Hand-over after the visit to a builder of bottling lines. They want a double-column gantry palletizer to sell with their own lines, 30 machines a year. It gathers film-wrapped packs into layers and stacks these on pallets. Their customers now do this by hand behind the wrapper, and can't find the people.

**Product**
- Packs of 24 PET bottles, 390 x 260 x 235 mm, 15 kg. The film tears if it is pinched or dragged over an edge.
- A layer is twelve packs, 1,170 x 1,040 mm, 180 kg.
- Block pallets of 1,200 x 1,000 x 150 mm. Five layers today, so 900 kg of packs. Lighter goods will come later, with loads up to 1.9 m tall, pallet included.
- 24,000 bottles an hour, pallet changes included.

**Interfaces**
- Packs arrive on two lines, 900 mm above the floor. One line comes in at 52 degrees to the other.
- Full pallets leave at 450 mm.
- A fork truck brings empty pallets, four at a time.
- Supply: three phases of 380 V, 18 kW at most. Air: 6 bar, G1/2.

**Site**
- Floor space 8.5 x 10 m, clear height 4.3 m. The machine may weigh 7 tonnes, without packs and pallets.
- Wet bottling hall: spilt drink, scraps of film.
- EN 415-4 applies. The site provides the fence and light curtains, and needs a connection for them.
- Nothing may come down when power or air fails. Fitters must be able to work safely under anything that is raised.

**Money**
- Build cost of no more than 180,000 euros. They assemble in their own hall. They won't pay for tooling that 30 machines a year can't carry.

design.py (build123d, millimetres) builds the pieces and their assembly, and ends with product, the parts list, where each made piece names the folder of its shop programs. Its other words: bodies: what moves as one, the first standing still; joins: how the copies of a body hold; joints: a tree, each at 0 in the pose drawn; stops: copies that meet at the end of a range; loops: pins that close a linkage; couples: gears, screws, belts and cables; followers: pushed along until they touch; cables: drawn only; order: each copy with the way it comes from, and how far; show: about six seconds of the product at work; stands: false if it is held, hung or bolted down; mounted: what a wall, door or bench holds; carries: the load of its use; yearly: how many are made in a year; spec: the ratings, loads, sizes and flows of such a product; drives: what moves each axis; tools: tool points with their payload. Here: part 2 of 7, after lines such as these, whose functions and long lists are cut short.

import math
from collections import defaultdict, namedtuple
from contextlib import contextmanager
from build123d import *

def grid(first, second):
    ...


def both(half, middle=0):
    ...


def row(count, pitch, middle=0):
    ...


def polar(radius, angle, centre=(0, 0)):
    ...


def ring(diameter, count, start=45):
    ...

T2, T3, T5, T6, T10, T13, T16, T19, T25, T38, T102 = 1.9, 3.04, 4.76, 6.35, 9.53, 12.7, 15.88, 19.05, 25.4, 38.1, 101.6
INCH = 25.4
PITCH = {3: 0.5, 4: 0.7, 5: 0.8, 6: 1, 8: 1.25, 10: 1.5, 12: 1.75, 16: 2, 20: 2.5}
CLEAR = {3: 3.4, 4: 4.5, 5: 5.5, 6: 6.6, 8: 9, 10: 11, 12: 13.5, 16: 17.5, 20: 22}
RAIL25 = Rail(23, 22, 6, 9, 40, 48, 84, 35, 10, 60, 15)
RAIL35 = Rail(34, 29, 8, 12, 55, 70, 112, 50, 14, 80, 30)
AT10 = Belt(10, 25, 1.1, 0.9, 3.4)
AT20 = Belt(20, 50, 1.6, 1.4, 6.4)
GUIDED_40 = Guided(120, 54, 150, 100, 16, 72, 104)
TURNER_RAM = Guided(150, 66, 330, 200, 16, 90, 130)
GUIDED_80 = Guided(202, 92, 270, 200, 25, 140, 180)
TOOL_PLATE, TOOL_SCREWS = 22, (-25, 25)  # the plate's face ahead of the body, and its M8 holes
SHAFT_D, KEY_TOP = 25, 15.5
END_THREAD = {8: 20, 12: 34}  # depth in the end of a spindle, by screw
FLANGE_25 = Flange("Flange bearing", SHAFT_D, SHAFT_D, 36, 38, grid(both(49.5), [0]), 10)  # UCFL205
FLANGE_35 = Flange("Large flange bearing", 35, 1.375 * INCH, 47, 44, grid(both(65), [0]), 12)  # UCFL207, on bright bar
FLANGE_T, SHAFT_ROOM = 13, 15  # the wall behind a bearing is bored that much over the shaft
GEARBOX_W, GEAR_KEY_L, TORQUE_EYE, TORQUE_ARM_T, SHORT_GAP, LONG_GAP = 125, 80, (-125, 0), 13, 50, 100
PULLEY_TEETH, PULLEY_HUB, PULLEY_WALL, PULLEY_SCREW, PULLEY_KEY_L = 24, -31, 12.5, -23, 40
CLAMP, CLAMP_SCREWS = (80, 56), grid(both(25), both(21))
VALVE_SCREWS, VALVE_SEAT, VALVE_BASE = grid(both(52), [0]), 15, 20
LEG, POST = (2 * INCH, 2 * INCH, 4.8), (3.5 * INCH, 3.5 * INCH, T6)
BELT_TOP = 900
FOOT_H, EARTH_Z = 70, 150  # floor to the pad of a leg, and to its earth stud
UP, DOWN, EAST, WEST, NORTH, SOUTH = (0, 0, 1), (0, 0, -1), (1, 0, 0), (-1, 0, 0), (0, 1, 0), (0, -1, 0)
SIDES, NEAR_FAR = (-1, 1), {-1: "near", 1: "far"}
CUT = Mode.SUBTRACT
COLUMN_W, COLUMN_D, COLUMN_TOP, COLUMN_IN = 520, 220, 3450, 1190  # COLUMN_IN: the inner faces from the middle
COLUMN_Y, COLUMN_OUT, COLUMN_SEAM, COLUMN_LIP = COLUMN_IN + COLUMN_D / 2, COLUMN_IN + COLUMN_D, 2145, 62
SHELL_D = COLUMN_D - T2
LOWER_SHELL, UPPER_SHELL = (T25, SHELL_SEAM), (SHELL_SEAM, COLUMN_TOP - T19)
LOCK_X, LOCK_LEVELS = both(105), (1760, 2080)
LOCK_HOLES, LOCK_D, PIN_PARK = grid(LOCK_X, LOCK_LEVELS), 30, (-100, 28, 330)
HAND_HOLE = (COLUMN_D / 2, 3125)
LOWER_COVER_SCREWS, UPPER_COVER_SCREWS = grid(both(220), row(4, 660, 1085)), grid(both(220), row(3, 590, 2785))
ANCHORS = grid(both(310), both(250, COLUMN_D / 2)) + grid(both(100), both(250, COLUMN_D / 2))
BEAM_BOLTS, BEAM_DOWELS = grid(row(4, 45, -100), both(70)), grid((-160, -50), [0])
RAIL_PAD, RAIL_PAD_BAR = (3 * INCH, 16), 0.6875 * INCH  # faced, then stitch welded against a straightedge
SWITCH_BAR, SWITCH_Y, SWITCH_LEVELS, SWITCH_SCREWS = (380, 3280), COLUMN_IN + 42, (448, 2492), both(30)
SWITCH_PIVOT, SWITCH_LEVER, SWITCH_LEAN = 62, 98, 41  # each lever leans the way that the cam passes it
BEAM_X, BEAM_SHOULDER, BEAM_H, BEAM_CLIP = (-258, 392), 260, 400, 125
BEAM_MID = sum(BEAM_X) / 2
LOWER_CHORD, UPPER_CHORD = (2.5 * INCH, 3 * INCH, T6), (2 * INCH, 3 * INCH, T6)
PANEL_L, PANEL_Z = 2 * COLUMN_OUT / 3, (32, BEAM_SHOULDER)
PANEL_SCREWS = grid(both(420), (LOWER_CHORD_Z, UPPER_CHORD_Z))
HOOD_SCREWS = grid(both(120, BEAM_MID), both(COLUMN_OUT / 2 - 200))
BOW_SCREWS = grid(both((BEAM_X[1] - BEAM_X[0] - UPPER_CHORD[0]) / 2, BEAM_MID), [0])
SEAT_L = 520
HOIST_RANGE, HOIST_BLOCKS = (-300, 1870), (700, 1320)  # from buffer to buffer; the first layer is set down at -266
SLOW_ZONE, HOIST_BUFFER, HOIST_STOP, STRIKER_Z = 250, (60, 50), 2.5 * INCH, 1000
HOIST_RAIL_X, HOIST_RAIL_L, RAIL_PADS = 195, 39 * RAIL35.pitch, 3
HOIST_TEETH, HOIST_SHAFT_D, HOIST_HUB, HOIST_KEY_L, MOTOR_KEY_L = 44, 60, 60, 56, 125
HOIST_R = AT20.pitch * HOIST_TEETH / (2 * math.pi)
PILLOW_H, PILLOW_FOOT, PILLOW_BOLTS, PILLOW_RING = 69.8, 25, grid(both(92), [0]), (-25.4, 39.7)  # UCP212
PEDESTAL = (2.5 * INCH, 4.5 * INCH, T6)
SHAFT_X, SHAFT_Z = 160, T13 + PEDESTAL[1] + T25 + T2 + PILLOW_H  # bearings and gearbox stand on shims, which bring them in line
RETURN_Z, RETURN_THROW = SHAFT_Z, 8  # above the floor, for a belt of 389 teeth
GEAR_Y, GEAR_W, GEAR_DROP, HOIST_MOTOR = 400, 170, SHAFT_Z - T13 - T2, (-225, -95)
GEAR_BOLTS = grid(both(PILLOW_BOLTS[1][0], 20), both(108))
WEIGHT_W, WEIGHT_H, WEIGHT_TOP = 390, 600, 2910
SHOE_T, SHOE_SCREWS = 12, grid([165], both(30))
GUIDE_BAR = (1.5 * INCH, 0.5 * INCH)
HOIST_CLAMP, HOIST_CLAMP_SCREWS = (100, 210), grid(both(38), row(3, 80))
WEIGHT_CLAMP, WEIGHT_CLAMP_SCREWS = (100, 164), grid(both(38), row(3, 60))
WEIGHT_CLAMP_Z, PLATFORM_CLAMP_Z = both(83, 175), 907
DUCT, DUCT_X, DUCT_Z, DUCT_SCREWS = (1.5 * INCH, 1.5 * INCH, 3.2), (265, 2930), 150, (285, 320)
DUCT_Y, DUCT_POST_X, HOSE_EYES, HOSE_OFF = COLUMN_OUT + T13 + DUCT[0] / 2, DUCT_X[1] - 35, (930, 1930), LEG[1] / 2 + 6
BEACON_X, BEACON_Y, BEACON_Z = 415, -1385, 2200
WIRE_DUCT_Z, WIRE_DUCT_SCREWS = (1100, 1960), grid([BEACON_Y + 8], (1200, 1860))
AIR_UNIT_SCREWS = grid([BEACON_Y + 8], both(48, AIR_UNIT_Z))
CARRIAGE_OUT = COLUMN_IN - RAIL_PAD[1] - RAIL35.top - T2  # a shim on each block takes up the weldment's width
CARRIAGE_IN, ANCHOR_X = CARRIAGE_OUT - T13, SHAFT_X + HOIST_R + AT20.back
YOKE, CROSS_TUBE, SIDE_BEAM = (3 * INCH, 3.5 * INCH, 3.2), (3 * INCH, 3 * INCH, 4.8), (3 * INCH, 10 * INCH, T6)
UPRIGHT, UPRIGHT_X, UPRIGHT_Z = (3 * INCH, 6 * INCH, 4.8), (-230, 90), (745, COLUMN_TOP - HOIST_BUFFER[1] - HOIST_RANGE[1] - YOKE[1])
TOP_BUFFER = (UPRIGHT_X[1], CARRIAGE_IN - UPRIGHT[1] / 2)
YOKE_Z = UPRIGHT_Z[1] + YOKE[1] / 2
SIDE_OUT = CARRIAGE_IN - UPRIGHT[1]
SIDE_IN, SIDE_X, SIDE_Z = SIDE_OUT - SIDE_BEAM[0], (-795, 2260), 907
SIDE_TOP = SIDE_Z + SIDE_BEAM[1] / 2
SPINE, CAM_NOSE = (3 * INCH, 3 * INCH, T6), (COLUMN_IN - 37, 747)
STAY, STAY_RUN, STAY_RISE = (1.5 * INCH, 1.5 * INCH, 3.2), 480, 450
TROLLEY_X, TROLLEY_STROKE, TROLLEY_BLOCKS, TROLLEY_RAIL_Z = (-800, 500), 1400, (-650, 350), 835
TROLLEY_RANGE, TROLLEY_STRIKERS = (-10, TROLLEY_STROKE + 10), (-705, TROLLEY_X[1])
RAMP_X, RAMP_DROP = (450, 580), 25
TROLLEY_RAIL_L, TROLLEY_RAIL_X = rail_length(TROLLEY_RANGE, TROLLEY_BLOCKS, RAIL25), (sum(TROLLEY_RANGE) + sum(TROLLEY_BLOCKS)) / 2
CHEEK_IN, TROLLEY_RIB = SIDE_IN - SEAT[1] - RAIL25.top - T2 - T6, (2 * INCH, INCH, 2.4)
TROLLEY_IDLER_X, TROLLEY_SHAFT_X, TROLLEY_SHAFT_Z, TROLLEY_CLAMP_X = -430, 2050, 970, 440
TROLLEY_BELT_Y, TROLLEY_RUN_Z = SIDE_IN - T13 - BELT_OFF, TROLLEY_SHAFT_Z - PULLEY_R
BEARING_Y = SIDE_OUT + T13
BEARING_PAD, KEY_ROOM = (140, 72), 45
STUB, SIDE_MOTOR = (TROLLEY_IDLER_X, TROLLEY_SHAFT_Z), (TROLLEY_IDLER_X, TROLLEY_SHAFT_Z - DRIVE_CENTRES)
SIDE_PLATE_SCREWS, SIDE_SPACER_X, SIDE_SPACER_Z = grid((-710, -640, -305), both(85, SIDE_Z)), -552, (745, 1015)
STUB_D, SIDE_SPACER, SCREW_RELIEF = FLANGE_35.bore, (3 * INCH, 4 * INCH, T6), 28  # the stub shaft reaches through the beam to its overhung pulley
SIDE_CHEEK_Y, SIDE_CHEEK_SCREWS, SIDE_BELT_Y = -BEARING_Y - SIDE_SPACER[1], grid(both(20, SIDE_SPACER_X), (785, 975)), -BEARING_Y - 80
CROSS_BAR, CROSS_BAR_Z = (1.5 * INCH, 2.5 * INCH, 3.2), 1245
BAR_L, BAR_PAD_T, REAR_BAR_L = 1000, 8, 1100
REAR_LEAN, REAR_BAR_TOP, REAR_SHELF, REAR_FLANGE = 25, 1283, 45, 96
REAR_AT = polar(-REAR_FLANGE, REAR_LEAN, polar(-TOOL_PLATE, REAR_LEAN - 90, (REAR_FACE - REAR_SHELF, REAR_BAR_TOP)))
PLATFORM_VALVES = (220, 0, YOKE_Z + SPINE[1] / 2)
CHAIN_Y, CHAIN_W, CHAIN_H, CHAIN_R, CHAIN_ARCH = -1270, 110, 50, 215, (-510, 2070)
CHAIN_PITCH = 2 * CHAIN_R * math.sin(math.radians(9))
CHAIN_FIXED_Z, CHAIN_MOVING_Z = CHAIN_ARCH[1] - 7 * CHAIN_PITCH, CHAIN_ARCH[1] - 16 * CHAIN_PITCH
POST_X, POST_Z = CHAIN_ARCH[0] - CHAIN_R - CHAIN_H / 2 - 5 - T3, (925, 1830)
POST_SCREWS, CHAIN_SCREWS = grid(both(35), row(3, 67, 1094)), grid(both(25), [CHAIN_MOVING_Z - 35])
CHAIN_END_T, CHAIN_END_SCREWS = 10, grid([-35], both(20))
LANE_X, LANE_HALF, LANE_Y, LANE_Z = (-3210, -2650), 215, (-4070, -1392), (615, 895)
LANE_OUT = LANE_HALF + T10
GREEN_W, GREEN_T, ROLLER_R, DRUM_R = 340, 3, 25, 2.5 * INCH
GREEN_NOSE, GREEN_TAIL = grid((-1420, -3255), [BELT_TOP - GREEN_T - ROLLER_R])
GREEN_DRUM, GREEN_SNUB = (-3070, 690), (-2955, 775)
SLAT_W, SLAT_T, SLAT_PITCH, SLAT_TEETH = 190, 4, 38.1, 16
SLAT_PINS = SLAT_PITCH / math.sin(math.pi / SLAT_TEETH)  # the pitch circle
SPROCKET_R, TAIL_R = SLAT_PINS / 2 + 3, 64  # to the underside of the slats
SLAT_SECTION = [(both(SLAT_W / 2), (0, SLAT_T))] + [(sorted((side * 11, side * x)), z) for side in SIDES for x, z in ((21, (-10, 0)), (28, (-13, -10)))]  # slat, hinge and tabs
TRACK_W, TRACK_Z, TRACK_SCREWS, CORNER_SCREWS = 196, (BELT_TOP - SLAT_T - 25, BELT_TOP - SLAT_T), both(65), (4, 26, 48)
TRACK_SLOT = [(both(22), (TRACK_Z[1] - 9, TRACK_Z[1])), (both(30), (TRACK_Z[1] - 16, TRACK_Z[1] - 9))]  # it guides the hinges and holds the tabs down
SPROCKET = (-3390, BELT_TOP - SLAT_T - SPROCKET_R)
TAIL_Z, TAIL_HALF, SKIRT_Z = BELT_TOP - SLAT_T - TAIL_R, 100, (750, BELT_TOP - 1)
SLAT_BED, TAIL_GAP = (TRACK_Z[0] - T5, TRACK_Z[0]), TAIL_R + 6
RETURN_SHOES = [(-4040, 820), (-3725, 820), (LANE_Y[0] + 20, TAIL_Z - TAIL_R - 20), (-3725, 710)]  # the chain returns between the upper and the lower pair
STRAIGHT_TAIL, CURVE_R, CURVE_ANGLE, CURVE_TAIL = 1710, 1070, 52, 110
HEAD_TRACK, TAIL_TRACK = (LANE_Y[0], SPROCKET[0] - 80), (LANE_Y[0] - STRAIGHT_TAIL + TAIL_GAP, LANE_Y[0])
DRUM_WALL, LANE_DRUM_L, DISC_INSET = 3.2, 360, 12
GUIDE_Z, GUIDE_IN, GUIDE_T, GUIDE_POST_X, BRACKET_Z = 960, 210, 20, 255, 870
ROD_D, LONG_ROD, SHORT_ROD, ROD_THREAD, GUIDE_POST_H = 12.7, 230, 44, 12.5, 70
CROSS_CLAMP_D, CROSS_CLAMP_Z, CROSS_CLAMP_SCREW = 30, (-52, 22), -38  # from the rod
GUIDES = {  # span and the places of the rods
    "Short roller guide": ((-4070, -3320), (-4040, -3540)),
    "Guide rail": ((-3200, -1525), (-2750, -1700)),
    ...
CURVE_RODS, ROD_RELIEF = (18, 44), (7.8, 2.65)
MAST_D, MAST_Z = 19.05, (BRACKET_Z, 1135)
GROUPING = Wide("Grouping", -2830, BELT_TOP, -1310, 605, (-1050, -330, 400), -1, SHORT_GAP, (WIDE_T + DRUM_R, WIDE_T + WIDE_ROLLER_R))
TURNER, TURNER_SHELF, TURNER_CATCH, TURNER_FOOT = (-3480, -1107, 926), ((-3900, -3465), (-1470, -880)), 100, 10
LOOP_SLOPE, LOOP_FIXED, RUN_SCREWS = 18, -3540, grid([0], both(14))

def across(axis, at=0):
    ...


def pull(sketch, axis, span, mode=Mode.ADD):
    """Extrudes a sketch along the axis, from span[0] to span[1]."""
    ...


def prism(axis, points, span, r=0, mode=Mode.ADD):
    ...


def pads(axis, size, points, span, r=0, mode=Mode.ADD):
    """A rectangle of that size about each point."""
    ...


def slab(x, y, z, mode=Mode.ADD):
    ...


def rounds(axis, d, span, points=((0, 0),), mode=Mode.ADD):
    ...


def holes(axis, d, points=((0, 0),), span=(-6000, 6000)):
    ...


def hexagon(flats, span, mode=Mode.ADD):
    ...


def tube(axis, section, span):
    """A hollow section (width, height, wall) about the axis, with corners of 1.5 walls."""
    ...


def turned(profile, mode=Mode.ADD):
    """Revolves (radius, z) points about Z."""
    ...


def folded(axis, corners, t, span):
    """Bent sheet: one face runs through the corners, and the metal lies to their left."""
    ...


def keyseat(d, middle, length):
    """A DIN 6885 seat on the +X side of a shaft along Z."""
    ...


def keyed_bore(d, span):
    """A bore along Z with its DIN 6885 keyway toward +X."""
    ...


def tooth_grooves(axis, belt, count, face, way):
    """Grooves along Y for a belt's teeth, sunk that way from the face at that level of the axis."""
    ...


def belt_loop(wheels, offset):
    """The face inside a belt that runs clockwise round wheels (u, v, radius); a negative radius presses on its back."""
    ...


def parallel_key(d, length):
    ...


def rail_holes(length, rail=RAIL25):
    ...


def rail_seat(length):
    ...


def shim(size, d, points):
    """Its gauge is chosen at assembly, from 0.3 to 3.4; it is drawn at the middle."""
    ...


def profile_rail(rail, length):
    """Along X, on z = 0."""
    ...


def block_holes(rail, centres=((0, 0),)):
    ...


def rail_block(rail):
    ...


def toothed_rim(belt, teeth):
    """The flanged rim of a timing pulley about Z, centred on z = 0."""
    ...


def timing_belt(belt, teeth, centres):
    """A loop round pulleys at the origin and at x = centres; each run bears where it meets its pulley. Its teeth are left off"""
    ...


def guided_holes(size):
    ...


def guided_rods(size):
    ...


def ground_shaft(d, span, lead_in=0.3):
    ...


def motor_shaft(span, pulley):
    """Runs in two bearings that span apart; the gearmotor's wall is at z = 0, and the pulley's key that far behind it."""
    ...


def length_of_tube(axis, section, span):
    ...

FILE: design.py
def leg(top):
    return length_of_tube("Z", LEG, (FOOT_H + T16, top))


def strut(section, length, first, second):
    """A tube along Z from the origin, its ends mitred about Y by these angles."""
    rise = [section[0] * math.tan(math.radians(a)) for a in (first, second)]
    with BuildPart() as part:
        tube("Z", section, (-200, length + 200))
        prism("Y", [(-section[0], -rise[0]), (section[0], rise[0]), (section[0], length + rise[1]), (-section[0], length - rise[1])], both(section[1]), mode=Mode.INTERSECT)
    return part.part


def drag_chain(pins, width, height):
    """Links from pin to pin in the XZ plane: side bands, with a cross bar inside and outside on each link."""
    links = [Location(((a[0] + b[0]) / 2, (a[1] + b[1]) / 2), math.degrees(math.atan2(b[1] - a[1], b[0] - a[0]))) for a, b in zip(pins, pins[1:])]
    pitch = math.dist(*pins[:2])
    with BuildSketch() as bands:
        with Locations(*links):
            RectangleRounded(pitch + 0.3 * height, height, 0.3 * height)
    with BuildSketch() as bars:
        with Locations(*links):
            with GridLocations(1, height - 7, 1, 2):
                Rectangle(0.55 * pitch, 5)
    pull(bars.sketch, "Y", both(width / 2 - 8))
    for side in SIDES:
        pull(bands.sketch, "Y", (side * width / 2, side * (width / 2 - 8)))


def lying_run(length, pitch, width, height):
    """The run of a drag chain that lies in its tray, from its fixed end at the origin along +X. The bend passes between its bands"""
    links = row(int(length // pitch), pitch, length / 2)
    with BuildPart() as run:
        slab(both(20), both(width / 2 + 6), (0, 3))  # end bracket
        pads("Z", (0.55 * pitch, width + 12), grid(links, [0]), (0, 2))
        for side in SIDES:
            pads("Y", (pitch + 0.3 * height, height + 5), grid(links, [(height + 5) / 2]), (side * (width / 2 + 1), side * (width / 2 + 6)), r=0.3 * height)
        holes("Z", CLEAR[5], RUN_SCREWS)
    return run.part


# Columns: drawn with the inner face on y = 0 and the floor at z = 0

def column_shell(span):
    half, lip = COLUMN_W / 2, COLUMN_W / 2 - COLUMN_LIP
    folded("Z", [(-lip, SHELL_D), (-half, SHELL_D), (-half, 0), (half, 0), (half, SHELL_D), (lip, SHELL_D)], T6, span)
    holes("Y", 6, LOWER_COVER_SCREWS + UPPER_COVER_SCREWS, (SHELL_D - T6, SHELL_D))
    holes("X", 6, [(-y - COLUMN_IN, z) for y, z in WIRE_DUCT_SCREWS + AIR_UNIT_SCREWS], (-COLUMN_W, 0))
    holes("Y", LOCK_D, LOCK_HOLES)


def make_lower_column_shell():
    # The brake is 2500 long, so each column is two shells, butt welded
    with BuildPart() as shell:
        column_shell(LOWER_SHELL)
        holes("Y", CLEAR[20], grid(both(SHAFT_X - RETURN_THROW), [RETURN_Z]))
        pads("X", (72, 290), [(COLUMN_D / 2, RETURN_Z)], both(COLUMN_W), r=12, mode=CUT)  # for the return pulley
    return shell.part


def make_upper_column_shell():
    with BuildPart() as shell:
        column_shell(UPPER_SHELL)
        holes("X", 96, [HAND_HOLE])
    return shell.part


def make_lower_column_cover():
    with BuildPart() as cover:
        slab(both(COLUMN_W / 2 - 14), (SHELL_D, COLUMN_D), (T25 + 12, COLUMN_SEAM - 2))
        holes("Y", 7.5, LOWER_COVER_SCREWS)
        holes("Y", LOCK_D, LOCK_HOLES)
    return cover.part


def make_upper_column_cover():
    with BuildPart() as cover:
        slab(both(COLUMN_W / 2 - 14), (SHELL_D, COLUMN_D), (COLUMN_SEAM + 2, COLUMN_TOP - 2))
        holes("Y", 7.5, UPPER_COVER_SCREWS)
    return cover.part


def make_column_foot():
    with BuildPart() as foot:
        pads("Z", (700, 600), [(0, COLUMN_D / 2)], (0, T25), r=20)
        holes("Z", 31, ANCHORS)
    return foot.part


def make_foot_gusset():
    with BuildPart() as gusset:
        prism("Y", [(0, 0), (80, 0), (80, 20), (15, 180), (0, 180)], both(T13 / 2))
    return gusset.part


def make_return_pad():
    """Doubles the wall behind the return pulley's spindle."""
    with BuildPart() as pad:
        pads("Y", (160, 160), [(0, 0)], (-T13, 0), r=12)
        holes("Y", CLEAR[20])
    return pad.part


def make_column_tie():
    """Closes the column's back, and carries the far ends of the safety pins."""
    with BuildPart() as tie:
        slab(both(COLUMN_W / 2 - COLUMN_LIP), (SHELL_D - T13, SHELL_D), both(40))
        holes("Y", LOCK_D, grid(LOCK_X, [0]))
    return tie.part


def make_pin_holder():
    with BuildPart() as holder:
        slab(both(55), both(PIN_PARK[1]), (-T13, 0))
        holes("Z", LOCK_D, grid(both(26), [0]))
    return holder.part


def make_safety_pin():
    r = LOCK_D / 2 - 1
    with BuildPart() as pin:
        turned([(0, 1 - SHELL_D), (r - 2, 1 - SHELL_D), (r, 3 - SHELL_D), (r, 0), (20, 0), (20, 60), (18, 62), (0, 62)])
    return pin.part


def belt_window():
    """The belt's inner run passes here, and at the lowest layer so does the counterweight's hanger."""
    pads("Z", (68, 120), [(SHAFT_X - HOIST_R - 4, 0)], both(T25), r=10, mode=CUT)


def make_column_head():
    with BuildPart() as head:
        pads("Z", (COLUMN_W, COLUMN_D - 2 * T2), [(0, 0)], (-T19, 0), r=18)
        belt_window()
        holes("Z", 16, BEAM_BOLTS)
        holes("Z", 12, BEAM_DOWELS)
    return head.part


def make_beam_dowel():
    with BuildPart() as dowel:
        turned([(0, 0), (5.5, 0), (6, 2), (6, 28), (5.5, 30), (0, 30)])
    return dowel.part


def make_rail_pad():
    with BuildPart() as pad:
        slab(both(HOIST_RAIL_L / RAIL_PADS / 2 - 1), both(RAIL_PAD[0] / 2), (-RAIL_PAD[1], 0))
        holes("Z", 8, grid(rail_holes(HOIST_RAIL_L / RAIL_PADS, RAIL35), [0]))
    return pad.part


def make_hoist_stop():
    """Under the lower buffer; it reaches across to the rail's pad."""
    with BuildPart() as block:
        slab((-35, HOIST_RAIL_X - RAIL_PAD[0] / 2 - UPRIGHT_X[1]), both(HOIST_STOP / 2), (-HOIST_STOP, 0))
        holes("Z", 10, span=(-18, 0))
        holes("Z", 8.5, span=(-24, 0))
    return block.part


def make_hoist_buffer():
    r, height = HOIST_BUFFER[0] / 2, HOIST_BUFFER[1]
    with BuildPart() as buffer:
        turned([(0, -12), (5, -12), (5, 0), (r, 0), (r, height - 5), (r - 5, height), (0, height)])
    return buffer.part


def make_hoist_shim():
    return shim((78, RAIL35.block_width), CLEAR[8], block_holes(RAIL35))


def make_hoist_rail():
    return profile_rail(RAIL35, HOIST_RAIL_L)


def make_hoist_block():
    return rail_block(RAIL35)


def make_switch_bar():
    with BuildPart() as bar:
        slab((-0.5 * INCH, 0), both(0.75 * INCH), SWITCH_BAR)
        holes("X", 5, [(0, z + dz) for z in SWITCH_LEVELS for dz in SWITCH_SCREWS])
    return bar.part


def make_limit_switch():
    with BuildPart() as switch:
        pads("X", (40, 100), [(0, 0)], (-35, 0), r=4)
        slab((-32, -4), both(15), (50, 75))
        rounds("X", 8, (-44, -32), [(0, SWITCH_PIVOT)])
        holes("X", CLEAR[5], grid([0], SWITCH_SCREWS))
    return switch.part


def make_switch_lever():
    with BuildPart() as lever:
        pull(belt_loop([(0, 0, 9), (SWITCH_LEVER, 0, 6)], 0), "Z", (36, 43))
        rounds("Z", 30, (2, 36), [(SWITCH_LEVER, 0)])  # roller
        holes("Z", 8.06)
    return lever.part


# Counterweights, drawn with their top at z = 0; the belt's inner run passes between the two blocks

def make_weight_guide():
    with BuildPart() as bar:
        slab((-GUIDE_BAR[0], 0), both(GUIDE_BAR[1] / 2), (372, 3290))
    return bar.part


def make_weight_cheek():
    with BuildPart() as cheek:
        slab(both(WEIGHT_W / 2), both(T38 / 2), (-WEIGHT_H, 0))
    return cheek.part


def make_weight_block():
    with BuildPart() as block:
        slab((WEIGHT_W / 2 - 6 * INCH, WEIGHT_W / 2), both(T102 / 2), (-WEIGHT_H, 0))
        holes("Z", 8, SHOE_SCREWS, (-20, 0))
        holes("Z", 8, SHOE_SCREWS, (-WEIGHT_H, 20 - WEIGHT_H))
        holes("Z", 6.8, SHOE_SCREWS, (-25, 0))
        holes("Z", 6.8, SHOE_SCREWS, (-WEIGHT_H, 25 - WEIGHT_H))
    return block.part


def make_weight_hanger():
    with BuildPart() as hanger:
        slab((-T16, 0), both(T102 / 2), (-100, WEIGHT_CLAMP_Z[1] + WEIGHT_CLAMP[1] / 2))
        holes("X", CLEAR[10], [(y, z + middle) for y, z in WEIGHT_CLAMP_SCREWS for middle in WEIGHT_CLAMP_Z])
    return hanger.part


def make_weight_shoe():
    tip = COLUMN_W / 2 - T6 - GUIDE_BAR[0]
    with BuildPart() as shoe:
        pads("Z", (96, 90), [(197, 0)], both(SHOE_T / 2), r=5)
        slab((tip - 0.3, COLUMN_W), both(GUIDE_BAR[1] / 2 + 0.3), both(SHOE_T), CUT)
        holes("Z", CLEAR[8], SHOE_SCREWS)
    return shoe.part


def make_shoe_keeper():
    """Spreads the screws' load over the acetal."""
    with BuildPart() as keeper:
        pads("Z", (30, 86), [(SHOE_SCREWS[0][0], 0)], both(T3 / 2), r=5)
        holes("Z", CLEAR[8], SHOE_SCREWS)
    return keeper.part


def toothed_clamp(size, screws):
    with BuildPart() as plate:
        pads("X", size, [(0, 0)], both(T16 / 2), r=5)
        tooth_grooves("X", AT20, size[1] // AT20.pitch, -T16 / 2, 1)
        holes("X", 10, screws)
    return plate.part


def make_hoist_clamp():
    return toothed_clamp(HOIST_CLAMP, HOIST_CLAMP_SCREWS)


def make_weight_clamp():
    return toothed_clamp(WEIGHT_CLAMP, WEIGHT_CLAMP_SCREWS)


# Top beam

def make_beam_seat():
    """Lies on a column's head; y = 0 is the column's middle."""
    with BuildPart() as seat:
        slab(BEAM_X, (COLUMN_D / 2 - SEAT_L, COLUMN_D / 2), both(T13 / 2))
        belt_window()
        pads("Z", (30, AT20.width + 24), [(SHAFT_X + HOIST_R, 0)], both(T25), r=10, mode=CUT)
        holes("Z", 10, [(TOP_BUFFER[0], TOP_BUFFER[1] - COLUMN_Y)])
        holes("Z", CLEAR[16], BEAM_BOLTS)
        holes("Z", 12.03, BEAM_DOWELS)
    return seat.part


def beam_chord(section):
    tube("Y", section, both(COLUMN_OUT))
    holes("X", 6, {(y + middle, 0) for y, _ in PANEL_SCREWS for middle in row(3, PANEL_L)}, (0, section[0]))


def make_lower_chord():
    with BuildPart() as chord:
        beam_chord(LOWER_CHORD)
    return chord.part


def make_upper_chord():
    with BuildPart() as chord:
        beam_chord(UPPER_CHORD)
        holes("Z", 6, {(0, y + middle) for _, y in HOOD_SCREWS for middle in both(COLUMN_OUT / 2)}, (0, UPPER_CHORD[1]))
    return chord.part


def make_beam_end_plate():
    left, right = BEAM_X[0] - 6, BEAM_X[1] + 6
    with BuildPart() as plate:
        prism("Y", [(left, 0), (right, 0), (right, BEAM_SHOULDER + 6), (right - BEAM_CLIP, BEAM_H + 6), (left + BEAM_CLIP, BEAM_H + 6), (left, BEAM_SHOULDER + 6)], both(T13 / 2), r=15)
        holes("Y", 115, [(SHAFT_X, SHAFT_Z)])
        holes("Y", 40, [(110, 355)])  # for the crane's shackle
        holes("Y", 14, grid((-195, -90), (85, 185)) + [(-110, 135), (340, 85)])
        holes("Y", 8, grid(DUCT_SCREWS, [DUCT_Z]))
    return plate.part


def make_beam_panel():
    with BuildPart() as panel:
        slab((0, T2), both(PANEL_L / 2 - 1.5), PANEL_Z)
        holes("X", 7.5, PANEL_SCREWS)
    return panel.part


def make_beam_hood():
    with BuildPart() as hood:
        folded("Y", [(BEAM_X[1], BEAM_SHOULDER + 3), (BEAM_X[1] - BEAM_CLIP, BEAM_H), (BEAM_X[0] + BEAM_CLIP, BEAM_H), (BEAM_X[0], BEAM_SHOULDER + 3)], T2, both(COLUMN_OUT / 2 - 1.5))
        holes("Z", 6.5, HOOD_SCREWS)
    return hood.part


def make_hood_bow():
    """Stands on the upper chords, under each end of a hood."""
    left, right = BEAM_X[0] + UPPER_CHORD[0] / 2, BEAM_X[1] - UPPER_CHORD[0] / 2
    with BuildPart() as bow:
        folded("Y", [(right + 14, BEAM_SHOULDER + T5), (right - 16, BEAM_SHOULDER + T5), (right - BEAM_CLIP, BEAM_H - T2), (left + BEAM_CLIP, BEAM_H - T2), (left + 16, BEAM_SHOULDER + T5), (left - 14, BEAM_SHOULDER + T5)], T5, both(15))
        holes("Z", 5, grid(both(120, BEAM_MID), [0]))
        holes("Z", 7.5, BOW_SCREWS)
    return bow.part


def make_gearbox_bearer():
    with BuildPart() as bearer:
        slab(BEAM_X, both(1.25 * INCH), (T13 - T25, T13))
        holes("Z", 16, {(SHAFT_X + x, 0) for x, _ in GEAR_BOLTS})
    return bearer.part


def make_bearing_pedestal():
    return length_of_tube("X", PEDESTAL, both(108))


def make_pedestal_pad():
    with BuildPart() as pad:
        slab(both(120), both(PEDESTAL[0] / 2), (-T25, 0))
        holes("Z", 16, PILLOW_BOLTS)
    return pad.part


def make_bearing_shim():
    return shim((240, 62), 18, PILLOW_BOLTS)


def make_supply_duct():
    with BuildPart() as bar:
        tube("X", DUCT, DUCT_X)
        holes("Y", CLEAR[8], grid(DUCT_SCREWS, [0]))
    return bar.part


def make_hose_eye():
    with BuildPart() as eye:
        pads("X", (78, 64), [(9, 0)], both(T6 / 2), r=10)
        pads("X", (DUCT[0] + 0.4, DUCT[1] + 0.4), [(0, 0)], both(T10), r=3, mode=CUT)
        holes("X", 12, [(HOSE_OFF, 0)])
    return eye.part


def make_supply_post():
    return length_of_tube("Z", LEG, (FOOT_H + T19, COLUMN_TOP + DUCT_Z - DUCT[1] / 2))


# Hoist drive: each piece is drawn about Z with +Y up

def make_pillow_block_housing():
    with BuildPart() as housing:
        pads("Y", (241, 68), [(0, 0)], (-PILLOW_H, PILLOW_FOOT - PILLOW_H), r=14)
        prism("Z", [(-74, -50), (74, -50), (60, 20), (-60, 20)], both(18))
        rounds("Z", 136, both(22.5))
        holes("Z", 78.06)
        holes("Y", 18, PILLOW_BOLTS)
    return housing.part


def make_pillow_block_inner_ring():
    with BuildPart() as inner:
        rounds("Z", 78, PILLOW_RING)
        holes("Z", HOIST_SHAFT_D)
        holes("X", 10, [(0, PILLOW_RING[1] - 9)], (0, 45))
    return inner.part


def make_hoist_shaft():
    with BuildPart() as shaft:
        ground_shaft(HOIST_SHAFT_D, both(COLUMN_OUT - 10))
        for y in both(COLUMN_Y):
            keyseat(HOIST_SHAFT_D, y, HOIST_KEY_L)
        keyseat(HOIST_SHAFT_D, -GEAR_Y, MOTOR_KEY_L)
    return shaft.part


def make_hoist_key():
    return parallel_key(HOIST_SHAFT_D, HOIST_KEY_L)


def make_hoist_motor_key():
    return parallel_key(HOIST_SHAFT_D, MOTOR_KEY_L)


def hoist_wheel():
    toothed_rim(AT20, HOIST_TEETH)
    holes("Z", 50, ring(175, 6))


def make_hoist_pulley():
    with BuildPart() as pulley:
        hoist_wheel()
        rounds("Z", 105, both(HOIST_HUB / 2))
        keyed_bore(HOIST_SHAFT_D, both(HOIST_HUB))
    return pulley.part


def make_return_pulley():
    with BuildPart() as pulley:
        hoist_wheel()
        holes("Z", 70.06)
    return pulley.part


def make_return_spindle():
    """A key turns it about its eccentric thread to tighten the belt; the screw then clamps its foot to the column."""
    foot = T6 - COLUMN_D / 2
    with BuildPart() as spindle:
        turned([(0, foot), (55, foot), (55, foot + 18), (35, foot + 24), (35, 30), (0, 30)])
        holes("Z", 20, [(-RETURN_THROW, 0)], (foot, -65))
        hexagon(17, (15, 30), CUT)
    return spindle.part


def make_hoist_belt():
    # An open length; each end has a clamp of eight teeth on the counterweight. Drawn closed
    return timing_belt(AT20, HOIST_TEETH, COLUMN_TOP + SHAFT_Z - RETURN_Z)


def make_hoist_gearmotor_case():
    x, y = HOIST_MOTOR
    with BuildPart() as case:
        prism("Z", [(-325, 15 - GEAR_DROP), (135, 15 - GEAR_DROP), (135, 60), (70, 125), (-90, 125), (-325, 0)], both(GEAR_W / 2), r=30)
        pads("Y", (240, 265), [(20, 0)], (-GEAR_DROP, 28 - GEAR_DROP), r=12)
        rounds("Z", 190, (GEAR_W / 2, 130), [HOIST_MOTOR])
        pads("Z", (176, 176), [HOIST_MOTOR], (130, 430), r=28)
        rounds("Z", 150, (430, 510), [HOIST_MOTOR])  # brake and encoder
        rounds("Y", 34, (y - 118, y), grid(both(35, x), [390]))  # power and feedback plugs
        holes("Z", 85.06)
        holes("Y", CLEAR[16], GEAR_BOLTS)
    return case.part


def make_hoist_gearmotor_hollow_shaft():
    with BuildPart() as shaft:
        rounds("Z", 85, both(GEAR_W / 2 + 20))
        holes("Y", 10, [(0, -GEAR_W / 2 - 10)], (0, 50))
        keyed_bore(HOIST_SHAFT_D, both(GEAR_W))
    return shaft.part


def make_beacon_bracket():
    with BuildPart() as bracket:
        slab((COLUMN_W / 2, BEACON_X - 35), both(T5 / 2), (WIRE_DUCT_Z[1] + 15, 2640))
    return bracket.part


def make_beacon_shelf():
    with BuildPart() as shelf:
        slab((-35, 30), both(22), (-T13, 0))
        holes("Z", 16)
    return shelf.part


def make_beacon_base():
    with BuildPart() as base:
        turned([(0, -12), (8, -12), (8, 0), (20, 0), (20, 20), (30, 35), (30, 160), (20, 160), (20, 170), (0, 170)])
    return base.part


def beacon_tier(spigot):
    with BuildPart() as tier:
        turned([(20, 0), (29, 0), (31, 4), (31, 80), (29, 84), (20, 84), (20, 84 + spigot), (0, 84 + spigot), (0, 11), (20, 11)])
    return tier.part


def make_green_lamp():
    return beacon_tier(10)


def make_amber_lamp():
    return beacon_tier(10)


def make_red_lamp():
    return beacon_tier(3)


def make_wiring_duct():
    with BuildPart() as duct:
        slab((0, 120), both(24, BEACON_Y), WIRE_DUCT_Z)
        slab((3, 117), both(21, BEACON_Y), WIRE_DUCT_Z, CUT)
        pads("Y", (26, 16), grid(row(3, 36, 60), row(18, 32, WIRE_DUCT_Z[0] + 310)), (BEACON_Y - 30, BEACON_Y), mode=CUT)
        slab((0, 120), (BEACON_Y - 27, BEACON_Y - 24), both(12, WIRE_DUCT_Z[0] + 615))  # clip over the cover's joint
        pads("Y", (60, 150), [(80, WIRE_DUCT_Z[1] - 135)], (BEACON_Y - 30, BEACON_Y), r=28, mode=CUT)  # cable outlet
        holes("X", CLEAR[6], WIRE_DUCT_SCREWS)
        holes("X", 16, WIRE_DUCT_SCREWS, (100, 120))
    return duct.part


# Platform

def make_side_beam():
    """About its own middle; the same on both sides."""
    with BuildPart() as beam:
        tube("X", SIDE_BEAM, SIDE_X)
        for x, d in ((STUB[0], STUB_D), (TROLLEY_SHAFT_X, SHAFT_D)):
            holes("Y", d + SHAFT_ROOM, [(x, TROLLEY_SHAFT_Z - SIDE_Z)])
        holes("Y", 8, [(x, z - SIDE_Z) for x, z in SIDE_PLATE_SCREWS], (-SIDE_BEAM[0], 0))
        holes("Y", SCREW_RELIEF, [(STUB[0] + x, STUB[1] - SIDE_Z) for x, _ in FLANGE_35.bolts], (-SIDE_BEAM[0], 0))  # the tips of the inner bearing's screws travel in these
    return beam.part


def flange_seat(shaft, unit=FLANGE_25):
    holes("Y", unit.bore + SHAFT_ROOM, [shaft])
    holes("Y", unit.screw, [(shaft[0] + x, shaft[1]) for x, _ in unit.bolts])


def make_side_plate():
    front, low = UPRIGHT_X[0] - UPRIGHT[0] / 2 - 10, SIDE_MOTOR[1] - 50
    with BuildPart() as plate:
        prism("Y", [(-745, 730), (-530, 730), (-500, low), (front, low), (front, SIDE_TOP - 8), (-745, SIDE_TOP - 8)], (-T13, 0), r=12)
        flange_seat(STUB, FLANGE_35)
        flange_seat(SIDE_MOTOR)
        pads("Y", (23, CLEAR[8] + 0.2), SIDE_PLATE_SCREWS, (-T13, 0), r=4.5, mode=CUT)
    return plate.part


def make_side_spacer():
    with BuildPart() as spacer:
        tube("Z", SIDE_SPACER, SIDE_SPACER_Z)
        holes("Y", 8, [(x - SIDE_SPACER_X, z) for x, z in SIDE_CHEEK_SCREWS], (-SIDE_SPACER[1], 0))
    return spacer.part


def make_side_cheek():
    back, front, low = SIDE_SPACER_X - 43, STUB[0] + 70, SIDE_MOTOR[1] - 50
    with BuildPart() as cheek:
        prism("Y", [(back, 740), (-530, 740), (-500, low), (front, low), (front, 1020), (back, 1020)], (-T10, 0), r=12)
        for shaft in (STUB, SIDE_MOTOR):
            flange_seat(shaft)
        holes("Y", CLEAR[8], SIDE_CHEEK_SCREWS)
    return cheek.part


def make_stub_shaft():
    """It steps down only at the outer bearing, where it is hardly bent."""
    start, shoulder = TROLLEY_BELT_Y + PULLEY_HUB - 4, T10 - SIDE_CHEEK_Y
    end, r, journal = shoulder + FLANGE_25.height + 3, STUB_D / 2, SHAFT_D / 2
    with BuildPart() as shaft:
        turned([(0, start), (r - 0.3, start), (r, start + 1.5), (r, shoulder - r + journal), (journal, shoulder), (journal, end - 1.5), (journal - 0.3, end), (0, end)])
        for y in (TROLLEY_BELT_Y, -SIDE_BELT_Y):
            keyseat(STUB_D, y - 9, PULLEY_KEY_L)
    return shaft.part


def make_side_motor_shaft():
    return motor_shaft(T13 + SIDE_SPACER[1] + T10, -SIDE_BELT_Y - 9 - SIDE_OUT)


def make_platform_cross_bar():
    return length_of_tube("Y", CROSS_BAR, both(CARRIAGE_IN - 40))


def make_bearing_pad():
    with BuildPart() as pad:
        pads("Z", BEARING_PAD, [(0, 0)], (0, T13), r=8)
        holes("Z", 40)
        holes("Z", 10, FLANGE_25.bolts)
    return pad.part


def make_switch_cam():
    """Swings an overtravel switch's lever before the platform meets its buffer; the slow-down switches see its nose."""
    y, z = CAM_NOSE
    with BuildPart() as cam:
        prism("X", [(y - 95, z - 60), (y - 23, z - 60), (y, z - 20), (y, z + 20), (y - 23, z + 60), (y - 95, z + 60)], (-T25, 0))
    return cam.part


def make_side_beam_cap():
    with BuildPart() as cap:
        pads("X", SIDE_BEAM[:2], [(0, 0)], both(T5 / 2), r=7)
    return cap.part


def make_platform_cross_tube():
    return length_of_tube("Y", CROSS_TUBE, both(SIDE_OUT))


def make_platform_end_tube():
    return length_of_tube("Y", CROSS_TUBE, both(SIDE_IN))


def make_carriage_upright():
    return length_of_tube("Z", UPRIGHT, UPRIGHT_Z)


def make_platform_yoke():
    return length_of_tube("Y", YOKE, both(CARRIAGE_IN))


def make_platform_stay():
    slope = math.degrees(math.atan2(STAY_RISE, STAY_RUN))
    return strut(STAY, math.hypot(STAY_RUN, STAY_RISE), 90 - slope, -slope)


def make_hoist_plate():
    with BuildPart() as plate:
        slab((UPRIGHT_X[0] - UPRIGHT[0] / 2, ANCHOR_X), both(T13 / 2), (640, UPRIGHT_Z[1] - 10))
        pads("Y", (200, 520), [(sum(UPRIGHT_X) / 2, 1060)], both(T13), r=40, mode=CUT)
        holes("Y", CLEAR[8], block_holes(RAIL35, grid([HOIST_RAIL_X], HOIST_BLOCKS)))
    return plate.part


def make_hoist_striker():
    """Comes down on the lower buffer, or on a safety pin."""
    with BuildPart() as striker:
        slab(both(1.5 * INCH), (CARRIAGE_OUT, COLUMN_IN - 6), (0, INCH))
    return striker.part


def make_belt_anchor():
    """y = 0 is the middle of the belt."""
    root, half = SIDE_OUT - COLUMN_Y, HOIST_CLAMP[0] / 2
    with BuildPart() as anchor:
        prism("X", [(root, -110), (half, -110), (half, 110), (root, 110)], both(T13 / 2))
        holes("X", CLEAR[10], HOIST_CLAMP_SCREWS)
    return anchor.part


def make_platform_spine():
    low = polar(-T13, REAR_LEAN, (REAR_AT[0], REAR_AT[1] - YOKE_Z))
    high = polar(400, 90 + REAR_LEAN, low)
    with BuildPart() as spine:
        tube("X", SPINE, (UPRIGHT_X[1] + YOKE[0] / 2, low[0]))
        prism("Y", [low, (low[0], high[1]), high], both(SPINE[0]), mode=CUT)
        holes("Z", 6, [(PLATFORM_VALVES[0] + x, y) for x, y in VALVE_SCREWS], (0, SPINE[1]))
    return spine.part


def make_cylinder_shelf():
    with BuildPart() as shelf:
        slab((-295, 0), both(70), (-T13, 0))
        holes("Z", 8, guided_holes(GUIDED_40))
    return shelf.part


def cylinder_plate(size, length):
    with BuildPart() as plate:
        slab((-length, 0), both(size.bolts / 2 + 14), (-T13, 0))
        holes("Z", 8, guided_holes(size))
    return plate.part


def make_long_cylinder_plate():
    return cylinder_plate(GUIDED_80, 305)


def make_long_cylinder_body():
    """On z = 0, its front at x = 0: the guide block, a barrel with four tie rods, the rear cap, and a foot at each end."""
    size, axis = TURNER_RAM, TURNER_RAM.height / 2
    with BuildPart() as body:
        pads("X", (size.guides + 26, size.height), [(0, axis)], (-70, 0), r=4)
        pads("X", (size.height, size.height), [(0, axis)], (-size.length, 58 - size.length), r=6)
        rounds("X", 56, (-size.length, 0), [(0, axis)])
        rounds("X", 8, (-size.length - 6, 0), grid(both(24), both(24, axis)))
        pads("Z", (36, size.width), grid((-20, 20 - size.length), [0]), (0, TURNER_FOOT), r=4)
        holes("X", size.rod + 0.06, grid((0, *both(size.guides / 2)), [axis]), (4 - size.length, 0))
        holes("Z", CLEAR[8], guided_holes(size))
        rounds("Z", 14, (size.height, size.height + 14), grid((-45, 45 - size.length), [0]))  # flow controls
    return body.part


def make_long_cylinder_rods():
    return guided_rods(TURNER_RAM._replace(width=TURNER_RAM.guides + 26))


def make_centring_bar():
    face = TOOL_PLATE + T5
    with BuildPart() as bar:
        folded("Y", [(face - 32, -128), (face, -128), (face, 80), (face - 32, 80)], T5, both(BAR_L / 2))
        holes("X", CLEAR[8], grid(TOOL_SCREWS, [GUIDED_40.height / 2]))
    return bar.part


def make_bar_pad():
    with BuildPart() as pad:
        pads("X", (BAR_L - 10, 110), [(0, -62)], (TOOL_PLATE + T5, TOOL_PLATE + T5 + BAR_PAD_T), r=8)
    return pad.part

def make_rear_bar():
    """Drawn along its cylinder. In place its face is upright, with a lead-in below."""
    knee = (TOOL_PLATE, REAR_FLANGE)
    top = polar(REAR_SHELF, 90 - REAR_LEAN, knee)
    low = polar(102, -REAR_LEAN, top)
    with BuildPart() as bar:
        folded("Y", [polar(30, -REAR_LEAN - 30, low), low, top, knee, (TOOL_PLATE, 0)], T5, both(REAR_BAR_L / 2))
        holes("X", CLEAR[8], grid(TOOL_SCREWS, [GUIDED_80.height / 2]), (0, 2 * TOOL_PLATE))
    return bar.part


def make_trolley_seat():
    return rail_seat(TROLLEY_RAIL_L)


def make_trolley_rail():
    return profile_rail(RAIL25, TROLLEY_RAIL_L)


def make_trolley_cheek():
    with BuildPart() as cheek:
        slab(TROLLEY_X, both(T6 / 2), (TROLLEY_RAIL_Z - 32, TROLLEY_RUN_Z - AT10.back - T10))
        slab((TROLLEY_X[0], TROLLEY_STRIKERS[0]), both(T6), (0, TROLLEY_RAIL_Z + 26), CUT)  # passes the rear buffer
        holes("Y", CLEAR[6], block_holes(RAIL25, grid(TROLLEY_BLOCKS, [TROLLEY_RAIL_Z])))
    return cheek.part


def make_trolley_striker():
    with BuildPart() as striker:
        slab(both(T13 / 2), both(16), both(16))
    return striker.part


def make_trolley_shim():
    return shim((58, RAIL25.block_width + 4), CLEAR[6], block_holes(RAIL25))


def make_trolley_rib():
    return length_of_tube("Y", TROLLEY_RIB, both(CHEEK_IN))


def make_trolley_plate():
    """The layer comes on over the lip at -X. It leaves down the ramp at +X, whose edge lies level with the underside of the ribs."""
    with BuildPart() as plate:
        folded("Y", [(RAMP_X[1], -RAMP_DROP), (RAMP_X[0], 0), (TROLLEY_X[0] + 30, 0), (TROLLEY_X[0], -8)], T3, both(CHEEK_IN))
    return plate.part


def make_clamp_base():
    with BuildPart() as base:
        pads("Z", CLAMP, [(0, 0)], (-T10, 0), r=4)
        holes("Z", 6, CLAMP_SCREWS)
    return base.part


def make_trolley_belt():
    return timing_belt(AT10, PULLEY_TEETH, TROLLEY_SHAFT_X - TROLLEY_IDLER_X)


def make_trolley_shaft():
    with BuildPart() as shaft:
        ground_shaft(SHAFT_D, both(BEARING_Y + FLANGE_25.height + 4))
        for y in both(TROLLEY_BELT_Y - 9):
            keyseat(SHAFT_D, y, PULLEY_KEY_L)
    return shaft.part


def make_chain_post():
    half = CHAIN_W / 2 + 9
    with BuildPart() as post:
        folded("Z", [(58, half), (0, half), (0, -half), (58, -half)], T3, POST_Z)
        holes("X", CLEAR[6], POST_SCREWS + CHAIN_SCREWS)
    return post.part


def make_chain_bracket():
    foot = -SIDE_OUT - CHAIN_Y
    with BuildPart() as bracket:
        prism("X", [(-64, 935), (-34, 905), (foot, 905), (foot, 1015), (135, 1015), (135, 1225), (-64, 1225)], (-T13, 0))
        holes("X", CLEAR[6], POST_SCREWS + CHAIN_SCREWS)
    return bracket.part


def make_chain_anchor():
    with BuildPart() as anchor:
        slab((-62, 0), (-T5, 0), both(35))
        holes("Y", CLEAR[6], CHAIN_END_SCREWS)
    return anchor.part


def make_hoist_chain_end():
    with BuildPart() as bracket:
        pads("Y", (CHAIN_H, 66), [(CHAIN_END_SCREWS[0][0], 0)], (0, CHAIN_END_T), r=10)
        holes("Y", 6, CHAIN_END_SCREWS)
    return bracket.part


def make_hoist_drag_chain():
    x, z = CHAIN_ARCH
    pins = [(x - CHAIN_R, z - k * CHAIN_PITCH) for k in range(16, 0, -1)] + [polar(CHAIN_R, a, CHAIN_ARCH) for a in range(180, -1, -18)] + [(x + CHAIN_R, z - k * CHAIN_PITCH) for k in range(1, 8)]
    with BuildPart() as chain:
        drag_chain(pins, CHAIN_W, CHAIN_H)
        slab((POST_X + T3, POST_X + T3 + 16), both(CHAIN_W / 2 - 1), (CHAIN_MOVING_Z - 55, CHAIN_MOVING_Z + 10))  # end bracket
        holes("X", 6, CHAIN_SCREWS, (POST_X, POST_X + 20))
    return chain.part


# Infeed lanes

def bearing_seat(axis, shaft, bottom, unit=FLANGE_25):
    """A slot up to the shaft, and the flange unit's two bolts."""
    (u, v), slot = shaft, unit.bore + 7
    pads(axis, (slot, 2 * (v - bottom) + slot), [(u, bottom)], both(T25), r=slot / 2 - 0.1, mode=CUT)
    holes(axis, unit.screw, [(u + x, v) for x, _ in unit.bolts])


def make_lane_side():
    with BuildPart() as side:
        slab(both(T10 / 2), LANE_Y, LANE_Z)
        slab(both(T10 / 2), (LANE_Y[1], LANE_Y[1] + 25), (LANE_Z[1] - 16, LANE_Z[1]))  # under the outlet's dead plate
        bearing_seat("X", SPROCKET, LANE_Z[0])
        bearing_seat("X", GREEN_DRUM, LANE_Z[0])
        holes("X", CLEAR[8], [GREEN_NOSE, GREEN_TAIL, *RETURN_SHOES])
        pads("X", (CLEAR[8] + 0.2, 40), [GREEN_SNUB], both(T6), r=4.5, mode=CUT)  # the snub roller tightens the belt
    return side.part


def make_lane_tie():
    return length_of_tube("X", LEG, both(LANE_HALF))


def make_lane_leg():
    return leg(LANE_Z[0])


def lane_bed(top, span):
    folded("Y", [(LANE_HALF, top - 36), (LANE_HALF, top), (-LANE_HALF, top), (-LANE_HALF, top - 36)], T5, span)


def make_belt_bed():
    with BuildPart() as bed:
        lane_bed(BELT_TOP - GREEN_T, (GREEN_TAIL[0] + 32, GREEN_NOSE[0] - 32))
    return bed.part


def track_screws(span):
    return grid(TRACK_SCREWS, both(0.3 * (span[1] - span[0]), sum(span) / 2))


def corner_screws():
    return [polar(CURVE_R + x, -angle, (-CURVE_R, LANE_Y[0])) for x, angle in grid(TRACK_SCREWS, CORNER_SCREWS)]


def make_chain_bed():
    with BuildPart() as bed:
        lane_bed(TRACK_Z[0], HEAD_TRACK)
        holes("Z", 6, track_screws(HEAD_TRACK))
    return bed.part


def track_holes(points):
    holes("Z", 8, points)
    holes("Z", 13, points, (TRACK_Z[0] + 13, TRACK_Z[1]))


def straight_track(span):
    with BuildPart() as track:
        slab(both(TRACK_W / 2), (span[0] + 2, span[1] - 2), TRACK_Z)
        for x, z in TRACK_SLOT:
            slab(x, span, z, CUT)
        track_holes(track_screws(span))
    return track.part


def make_head_track():
    return straight_track(HEAD_TRACK)


def make_tail_track():
    return straight_track(TAIL_TRACK)


def make_corner_track():
    with BuildPart() as track:
        curved_band(both(TRACK_W / 2), TRACK_Z)
        for x, z in TRACK_SLOT:
            curved_band(x, z, mode=CUT)
        track_holes(corner_screws())
    return track.part


def dead_plate(span):
    """Bridges the trough between two conveyors, just under their tops."""
    with BuildPart() as plate:
        slab(both(LANE_OUT), span, (LANE_Z[1], LANE_Z[1] + T5))
    return plate.part


def make_inlet_dead_plate():
    return dead_plate((SPROCKET[0] + 42, GREEN_TAIL[0] - 20))


def make_outlet_dead_plate():
    return dead_plate((GREEN_NOSE[0] + 20, GROUPING.drum - 32))


def make_return_shoe():
    with BuildPart() as shoe:
        add(roller_spindle(LANE_HALF, INCH))
        for side in SIDES:
            holes("Z", 6.8, span=(side * LANE_HALF, side * (LANE_HALF - END_THREAD[8] - 4 * PITCH[8])))
    return shoe.part


def roller_shell(r, half, belt, spindle=17, groove=()):
    """A collar at each end keeps a belt of that width on its track."""
    bore, inside = spindle / 2 + 0.03, min([r, *(u for u, _ in groove)]) - 2.5
    end = [*groove, (r, belt / 2 + 0.3), (r + 2.5, belt / 2 + 0.3), (r + 2.5, half - 3), (bore, half - 3), (bore, half - 18), (inside, half - 18)]
    with BuildPart() as shell:
        turned(end + [(u, -z) for u, z in end[::-1]])
    return shell.part


def roller_spindle(half, d=17, screw=8):
    with BuildPart() as spindle:
        rounds("Z", d, both(half))
        for side in SIDES:
            holes("Z", screw, span=(side * half, side * (half - END_THREAD[screw])))
    return spindle.part


def make_lane_roller_shell():
    return roller_shell(ROLLER_R, LANE_HALF, GREEN_W)


def make_lane_roller_spindle():
    return roller_spindle(LANE_HALF)


def make_tail_roller_shell():
    """Its groove passes the hinges."""
    return roller_shell(TAIL_R, TAIL_HALF, SLAT_W, groove=[(TAIL_R - 15, 31), (TAIL_R, 31)])


def make_tail_roller_spindle():
    return roller_spindle(TAIL_HALF)


def drum_shell(length):
    with BuildPart() as shell:
        rounds("Z", 2 * DRUM_R, both(length / 2))
        holes("Z", 2 * (DRUM_R - DRUM_WALL))
    return shell.part


def make_lane_drum():
    return drum_shell(LANE_DRUM_L)


def make_drum_disc():
    """Its fillet weld on the shaft is dressed to a smooth toe."""
    with BuildPart() as disc:
        rounds("Z", 2 * (DRUM_R - DRUM_WALL) - 0.4, both(T13 / 2))
        holes("Z", SHAFT_D + 0.3)
    return disc.part


def conveyor_shaft(outside, gap, unit=FLANGE_25):
    ground_shaft(unit.shaft, (-outside - unit.height - 3, outside + gap + GEARBOX_W))
    keyseat(unit.bore, outside + gap + GEARBOX_W / 2, GEAR_KEY_L)


def make_lane_shaft():
    """A sprocket is keyed to it, or a drum welded on."""
    with BuildPart() as shaft:
        conveyor_shaft(LANE_OUT, LONG_GAP)
        keyseat(SHAFT_D, 0, PULLEY_KEY_L)
    return shaft.part


def make_slat_sprocket():
    with BuildPart() as sprocket:
        rounds("Z", 2 * SPROCKET_R, both(10))
        holes("Z", 16, ring(SLAT_PINS, SLAT_TEETH, 180 / SLAT_TEETH))
        rounds("Z", 60, both(22))
        keyed_bore(SHAFT_D, both(30))
        holes("X", 6, [(0, 15)], (0, 40))
    return sprocket.part


def make_green_belt():
    wheels = [(*GREEN_TAIL, ROLLER_R), (*GREEN_NOSE, ROLLER_R), (*GREEN_SNUB, -ROLLER_R - GREEN_T), (*GREEN_DRUM, DRUM_R)]
    with BuildPart() as belt:
        pull(belt_loop(wheels, GREEN_T), "X", both(GREEN_W / 2))
        pull(belt_loop(wheels, 0), "X", both(GREEN_W / 2), CUT)
    return belt.part


def on_curve(angle):
    """The place on the near lane's bend, that angle upstream of its end."""
    return Pos(-CURVE_R, LANE_Y[0], 0) * Rot(0, 0, -angle) * Pos(CURVE_R, 0, 0)


def chain_loop(wheels, section):
    """A chain round wheels; each band of its section has a span in X and a span out from the wheels."""
    for x, (inner, outer) in section:
        pull(belt_loop(wheels, outer) - belt_loop(wheels, inner), "X", x)


def slat_tail(length):
    """Both runs of a slat chain from y = 0 back round its tail wheel."""
    with BuildPart() as tail:
        chain_loop([(-length, TAIL_Z, TAIL_R), (100, TAIL_Z, TAIL_R)], SLAT_SECTION)
        slab(both(SLAT_W), (0, 200), (0, BELT_TOP + 1), CUT)
    return tail.part


def slat_head():
    """Both runs from the lane's start round the sprocket. Hinges and tabs are drawn as bands, without their pins"""
    chain_loop([(LANE_Y[0], TAIL_Z, TAIL_R), (*SPROCKET, SPROCKET_R)], SLAT_SECTION)
    slab(both(SLAT_W), (LANE_Y[0] - 100, LANE_Y[0]), (0, BELT_TOP + 1), CUT)


def slat_gaps(places):
    with Locations(*[place * Pos(0, 0, BELT_TOP) for place in places]):
        Box(SLAT_W + 10, 5, 3, mode=CUT)


def straight_slats(start):
    return [Pos(0, SPROCKET[0] - (k + 0.5) * SLAT_PITCH, 0) for k in range(round((SPROCKET[0] - start) / SLAT_PITCH))]


def make_straight_slat_chain():
    with BuildPart() as chain:
        slat_head()
        add(Pos(0, LANE_Y[0], 0) * slat_tail(STRAIGHT_TAIL))
        slat_gaps(straight_slats(LANE_Y[0] - STRAIGHT_TAIL))
    return chain.part


def curved_band(x, z, tail=0, mode=Mode.ADD):
    """A band between two offsets from the bend's middle line, which runs straight on upstream by tail."""
    with BuildSketch(across("Y", LANE_Y[0])) as section:
        Polygon((x[0], z[0]), (x[1], z[0]), (x[1], z[1]), (x[0], z[1]), align=None)
    revolve(section.sketch, Axis((-CURVE_R, LANE_Y[0], 0), DOWN), CURVE_ANGLE, mode=mode)
    if tail:
        with Locations(on_curve(CURVE_ANGLE) * Pos(sum(x) / 2, -tail / 2, sum(z) / 2)):
            Box(x[1] - x[0], tail, z[1] - z[0])


def make_curved_slat_chain():
    with BuildPart() as chain:
        slat_head()
        for side, (x, out) in grid(SIDES, SLAT_SECTION):
            curved_band(x, sorted(TAIL_Z + side * (TAIL_R + r) for r in out))
        add(on_curve(CURVE_ANGLE) * slat_tail(CURVE_TAIL))
        slat_gaps(straight_slats(LANE_Y[0]) + [on_curve(angle) for angle in range(1, CURVE_ANGLE, 2)])
    return chain.part


def make_straight_bed():
    with BuildPart() as bed:
        slab(both(TAIL_HALF), TAIL_TRACK, SLAT_BED)
        holes("Z", 6, track_screws(TAIL_TRACK))
    return bed.part


def make_straight_skirt():
    with BuildPart() as skirt:
        slab(both(T3 / 2), (LANE_Y[0] - STRAIGHT_TAIL - 30, LANE_Y[0]), SKIRT_Z)
        holes("X", CLEAR[8], [(LANE_Y[0] - STRAIGHT_TAIL, TAIL_Z)])
    return skirt.part


def make_curved_bed():
    with BuildPart() as bed:
        curved_band(both(TAIL_HALF), SLAT_BED, CURVE_TAIL - TAIL_GAP)
        holes("Z", 6, corner_screws())
    return bed.part


def make_return_bed():
    """Carries the slack run round the bend, between the skirts."""
    top = TAIL_Z - TAIL_R - SLAT_T - 0.5
    with BuildPart() as bed:
        curved_band(both(TAIL_HALF), (top - T3, top), CURVE_TAIL - TAIL_GAP)
    return bed.part


def curved_skirt(side):
    with BuildPart() as skirt:
        curved_band(both(T3 / 2, side * (TAIL_HALF + T3 / 2)), SKIRT_Z, CURVE_TAIL + 30)
        with Locations(on_curve(CURVE_ANGLE) * Pos(0, -CURVE_TAIL, TAIL_Z) * Rot(0, 90, 0)):
            Cylinder(CLEAR[8] / 2, 2.2 * TAIL_HALF, mode=CUT)
    return skirt.part


def make_inner_skirt():
    return curved_skirt(-1)


def make_outer_skirt():
    return curved_skirt(1)


def make_tail_tie():
    return length_of_tube("X", LEG, both(TAIL_HALF + T3))


def make_tail_leg():
    return leg(SKIRT_Z[0] - LEG[1])


def guide_holes(name):
    span, rods = GUIDES[name]
    return grid([y - sum(span) / 2 for y in rods], [0])


def roller_guide(name):
    """Its rollers face -X from x = 0."""
    span = GUIDES[name][0]
    length = span[1] - span[0]
    cells = [(y, 0) for y in row(int(length // 45), 45) if all(abs(y - hole) > 28 for hole, _ in guide_holes(name))]
    with BuildPart() as guide:
        slab((0, GUIDE_T), both(length / 2), both(26))
        pads("X", (26, 24), cells, (0, GUIDE_T), mode=CUT)  # gaps between the rollers
        holes("X", 10, guide_holes(name), (GUIDE_T - 15, GUIDE_T))
    return guide.part


def make_short_roller_guide():
    return roller_guide("Short roller guide")


def make_middle_roller_guide():
    return roller_guide("Middle roller guide")


def make_long_roller_guide():
    return roller_guide("Long roller guide")


def make_guide_rail():
    span = GUIDES["Guide rail"][0]
    with BuildPart() as rail:
        slab((GUIDE_T - 0.5 * INCH, GUIDE_T), both((span[1] - span[0]) / 2), both(0.4375 * INCH))
        holes("X", 10, guide_holes("Guide rail"))
    return rail.part


def curved_guide(side):
    middle = side * (GUIDE_IN + GUIDE_T - T13 / 2 - 0.1)
    with BuildPart() as guide:
        curved_band(both(T13 / 2, middle), both(18, GUIDE_Z), CURVE_TAIL)
        with Locations(*[on_curve(angle) * Pos(middle, 0, GUIDE_Z) * Rot(0, 90, 0) for angle in CURVE_RODS]):
            Cylinder(5, 30, mode=CUT)
    return guide.part


def make_inner_curved_guide():
    return curved_guide(-1)


def make_outer_curved_guide():
    return curved_guide(1)


def guide_rod(length):
    with BuildPart() as rod:
        turned([(0, -ROD_THREAD), (4, -ROD_THREAD), (5, 1 - ROD_THREAD), (5, -ROD_RELIEF[1]), (ROD_RELIEF[0] / 2, -ROD_RELIEF[1]), (ROD_RELIEF[0] / 2, 0), (ROD_D / 2, 0), (ROD_D / 2, length), (0, length)])
    return rod.part


def make_long_guide_rod():
    return guide_rod(LONG_ROD)


def make_short_guide_rod():
    return guide_rod(SHORT_ROD)


def make_guide_post():
    with BuildPart() as stud:
        rounds("Z", MAST_D, (0, GUIDE_POST_H))
    return stud.part


def make_cross_clamp():
    """It sits on a post, and the guide's rod runs through it along X."""
    r, (low, high) = CROSS_CLAMP_D / 2, CROSS_CLAMP_Z
    with BuildPart() as clamp:
        turned([(0, low), (r - 2, low), (r, low + 2), (r, -20), (r - 3, -17), (r - 3, -14), (r, -11), (r, high - 6), (r - 6, high), (0, high)])
        holes("Z", MAST_D + 0.2, span=(low, BRACKET_Z + GUIDE_POST_H - GUIDE_Z))
        holes("X", 13)
        holes("Z", 8, span=(0, high))
        holes("X", 6, [(0, CROSS_CLAMP_SCREW)], (0, r))
    return clamp.part
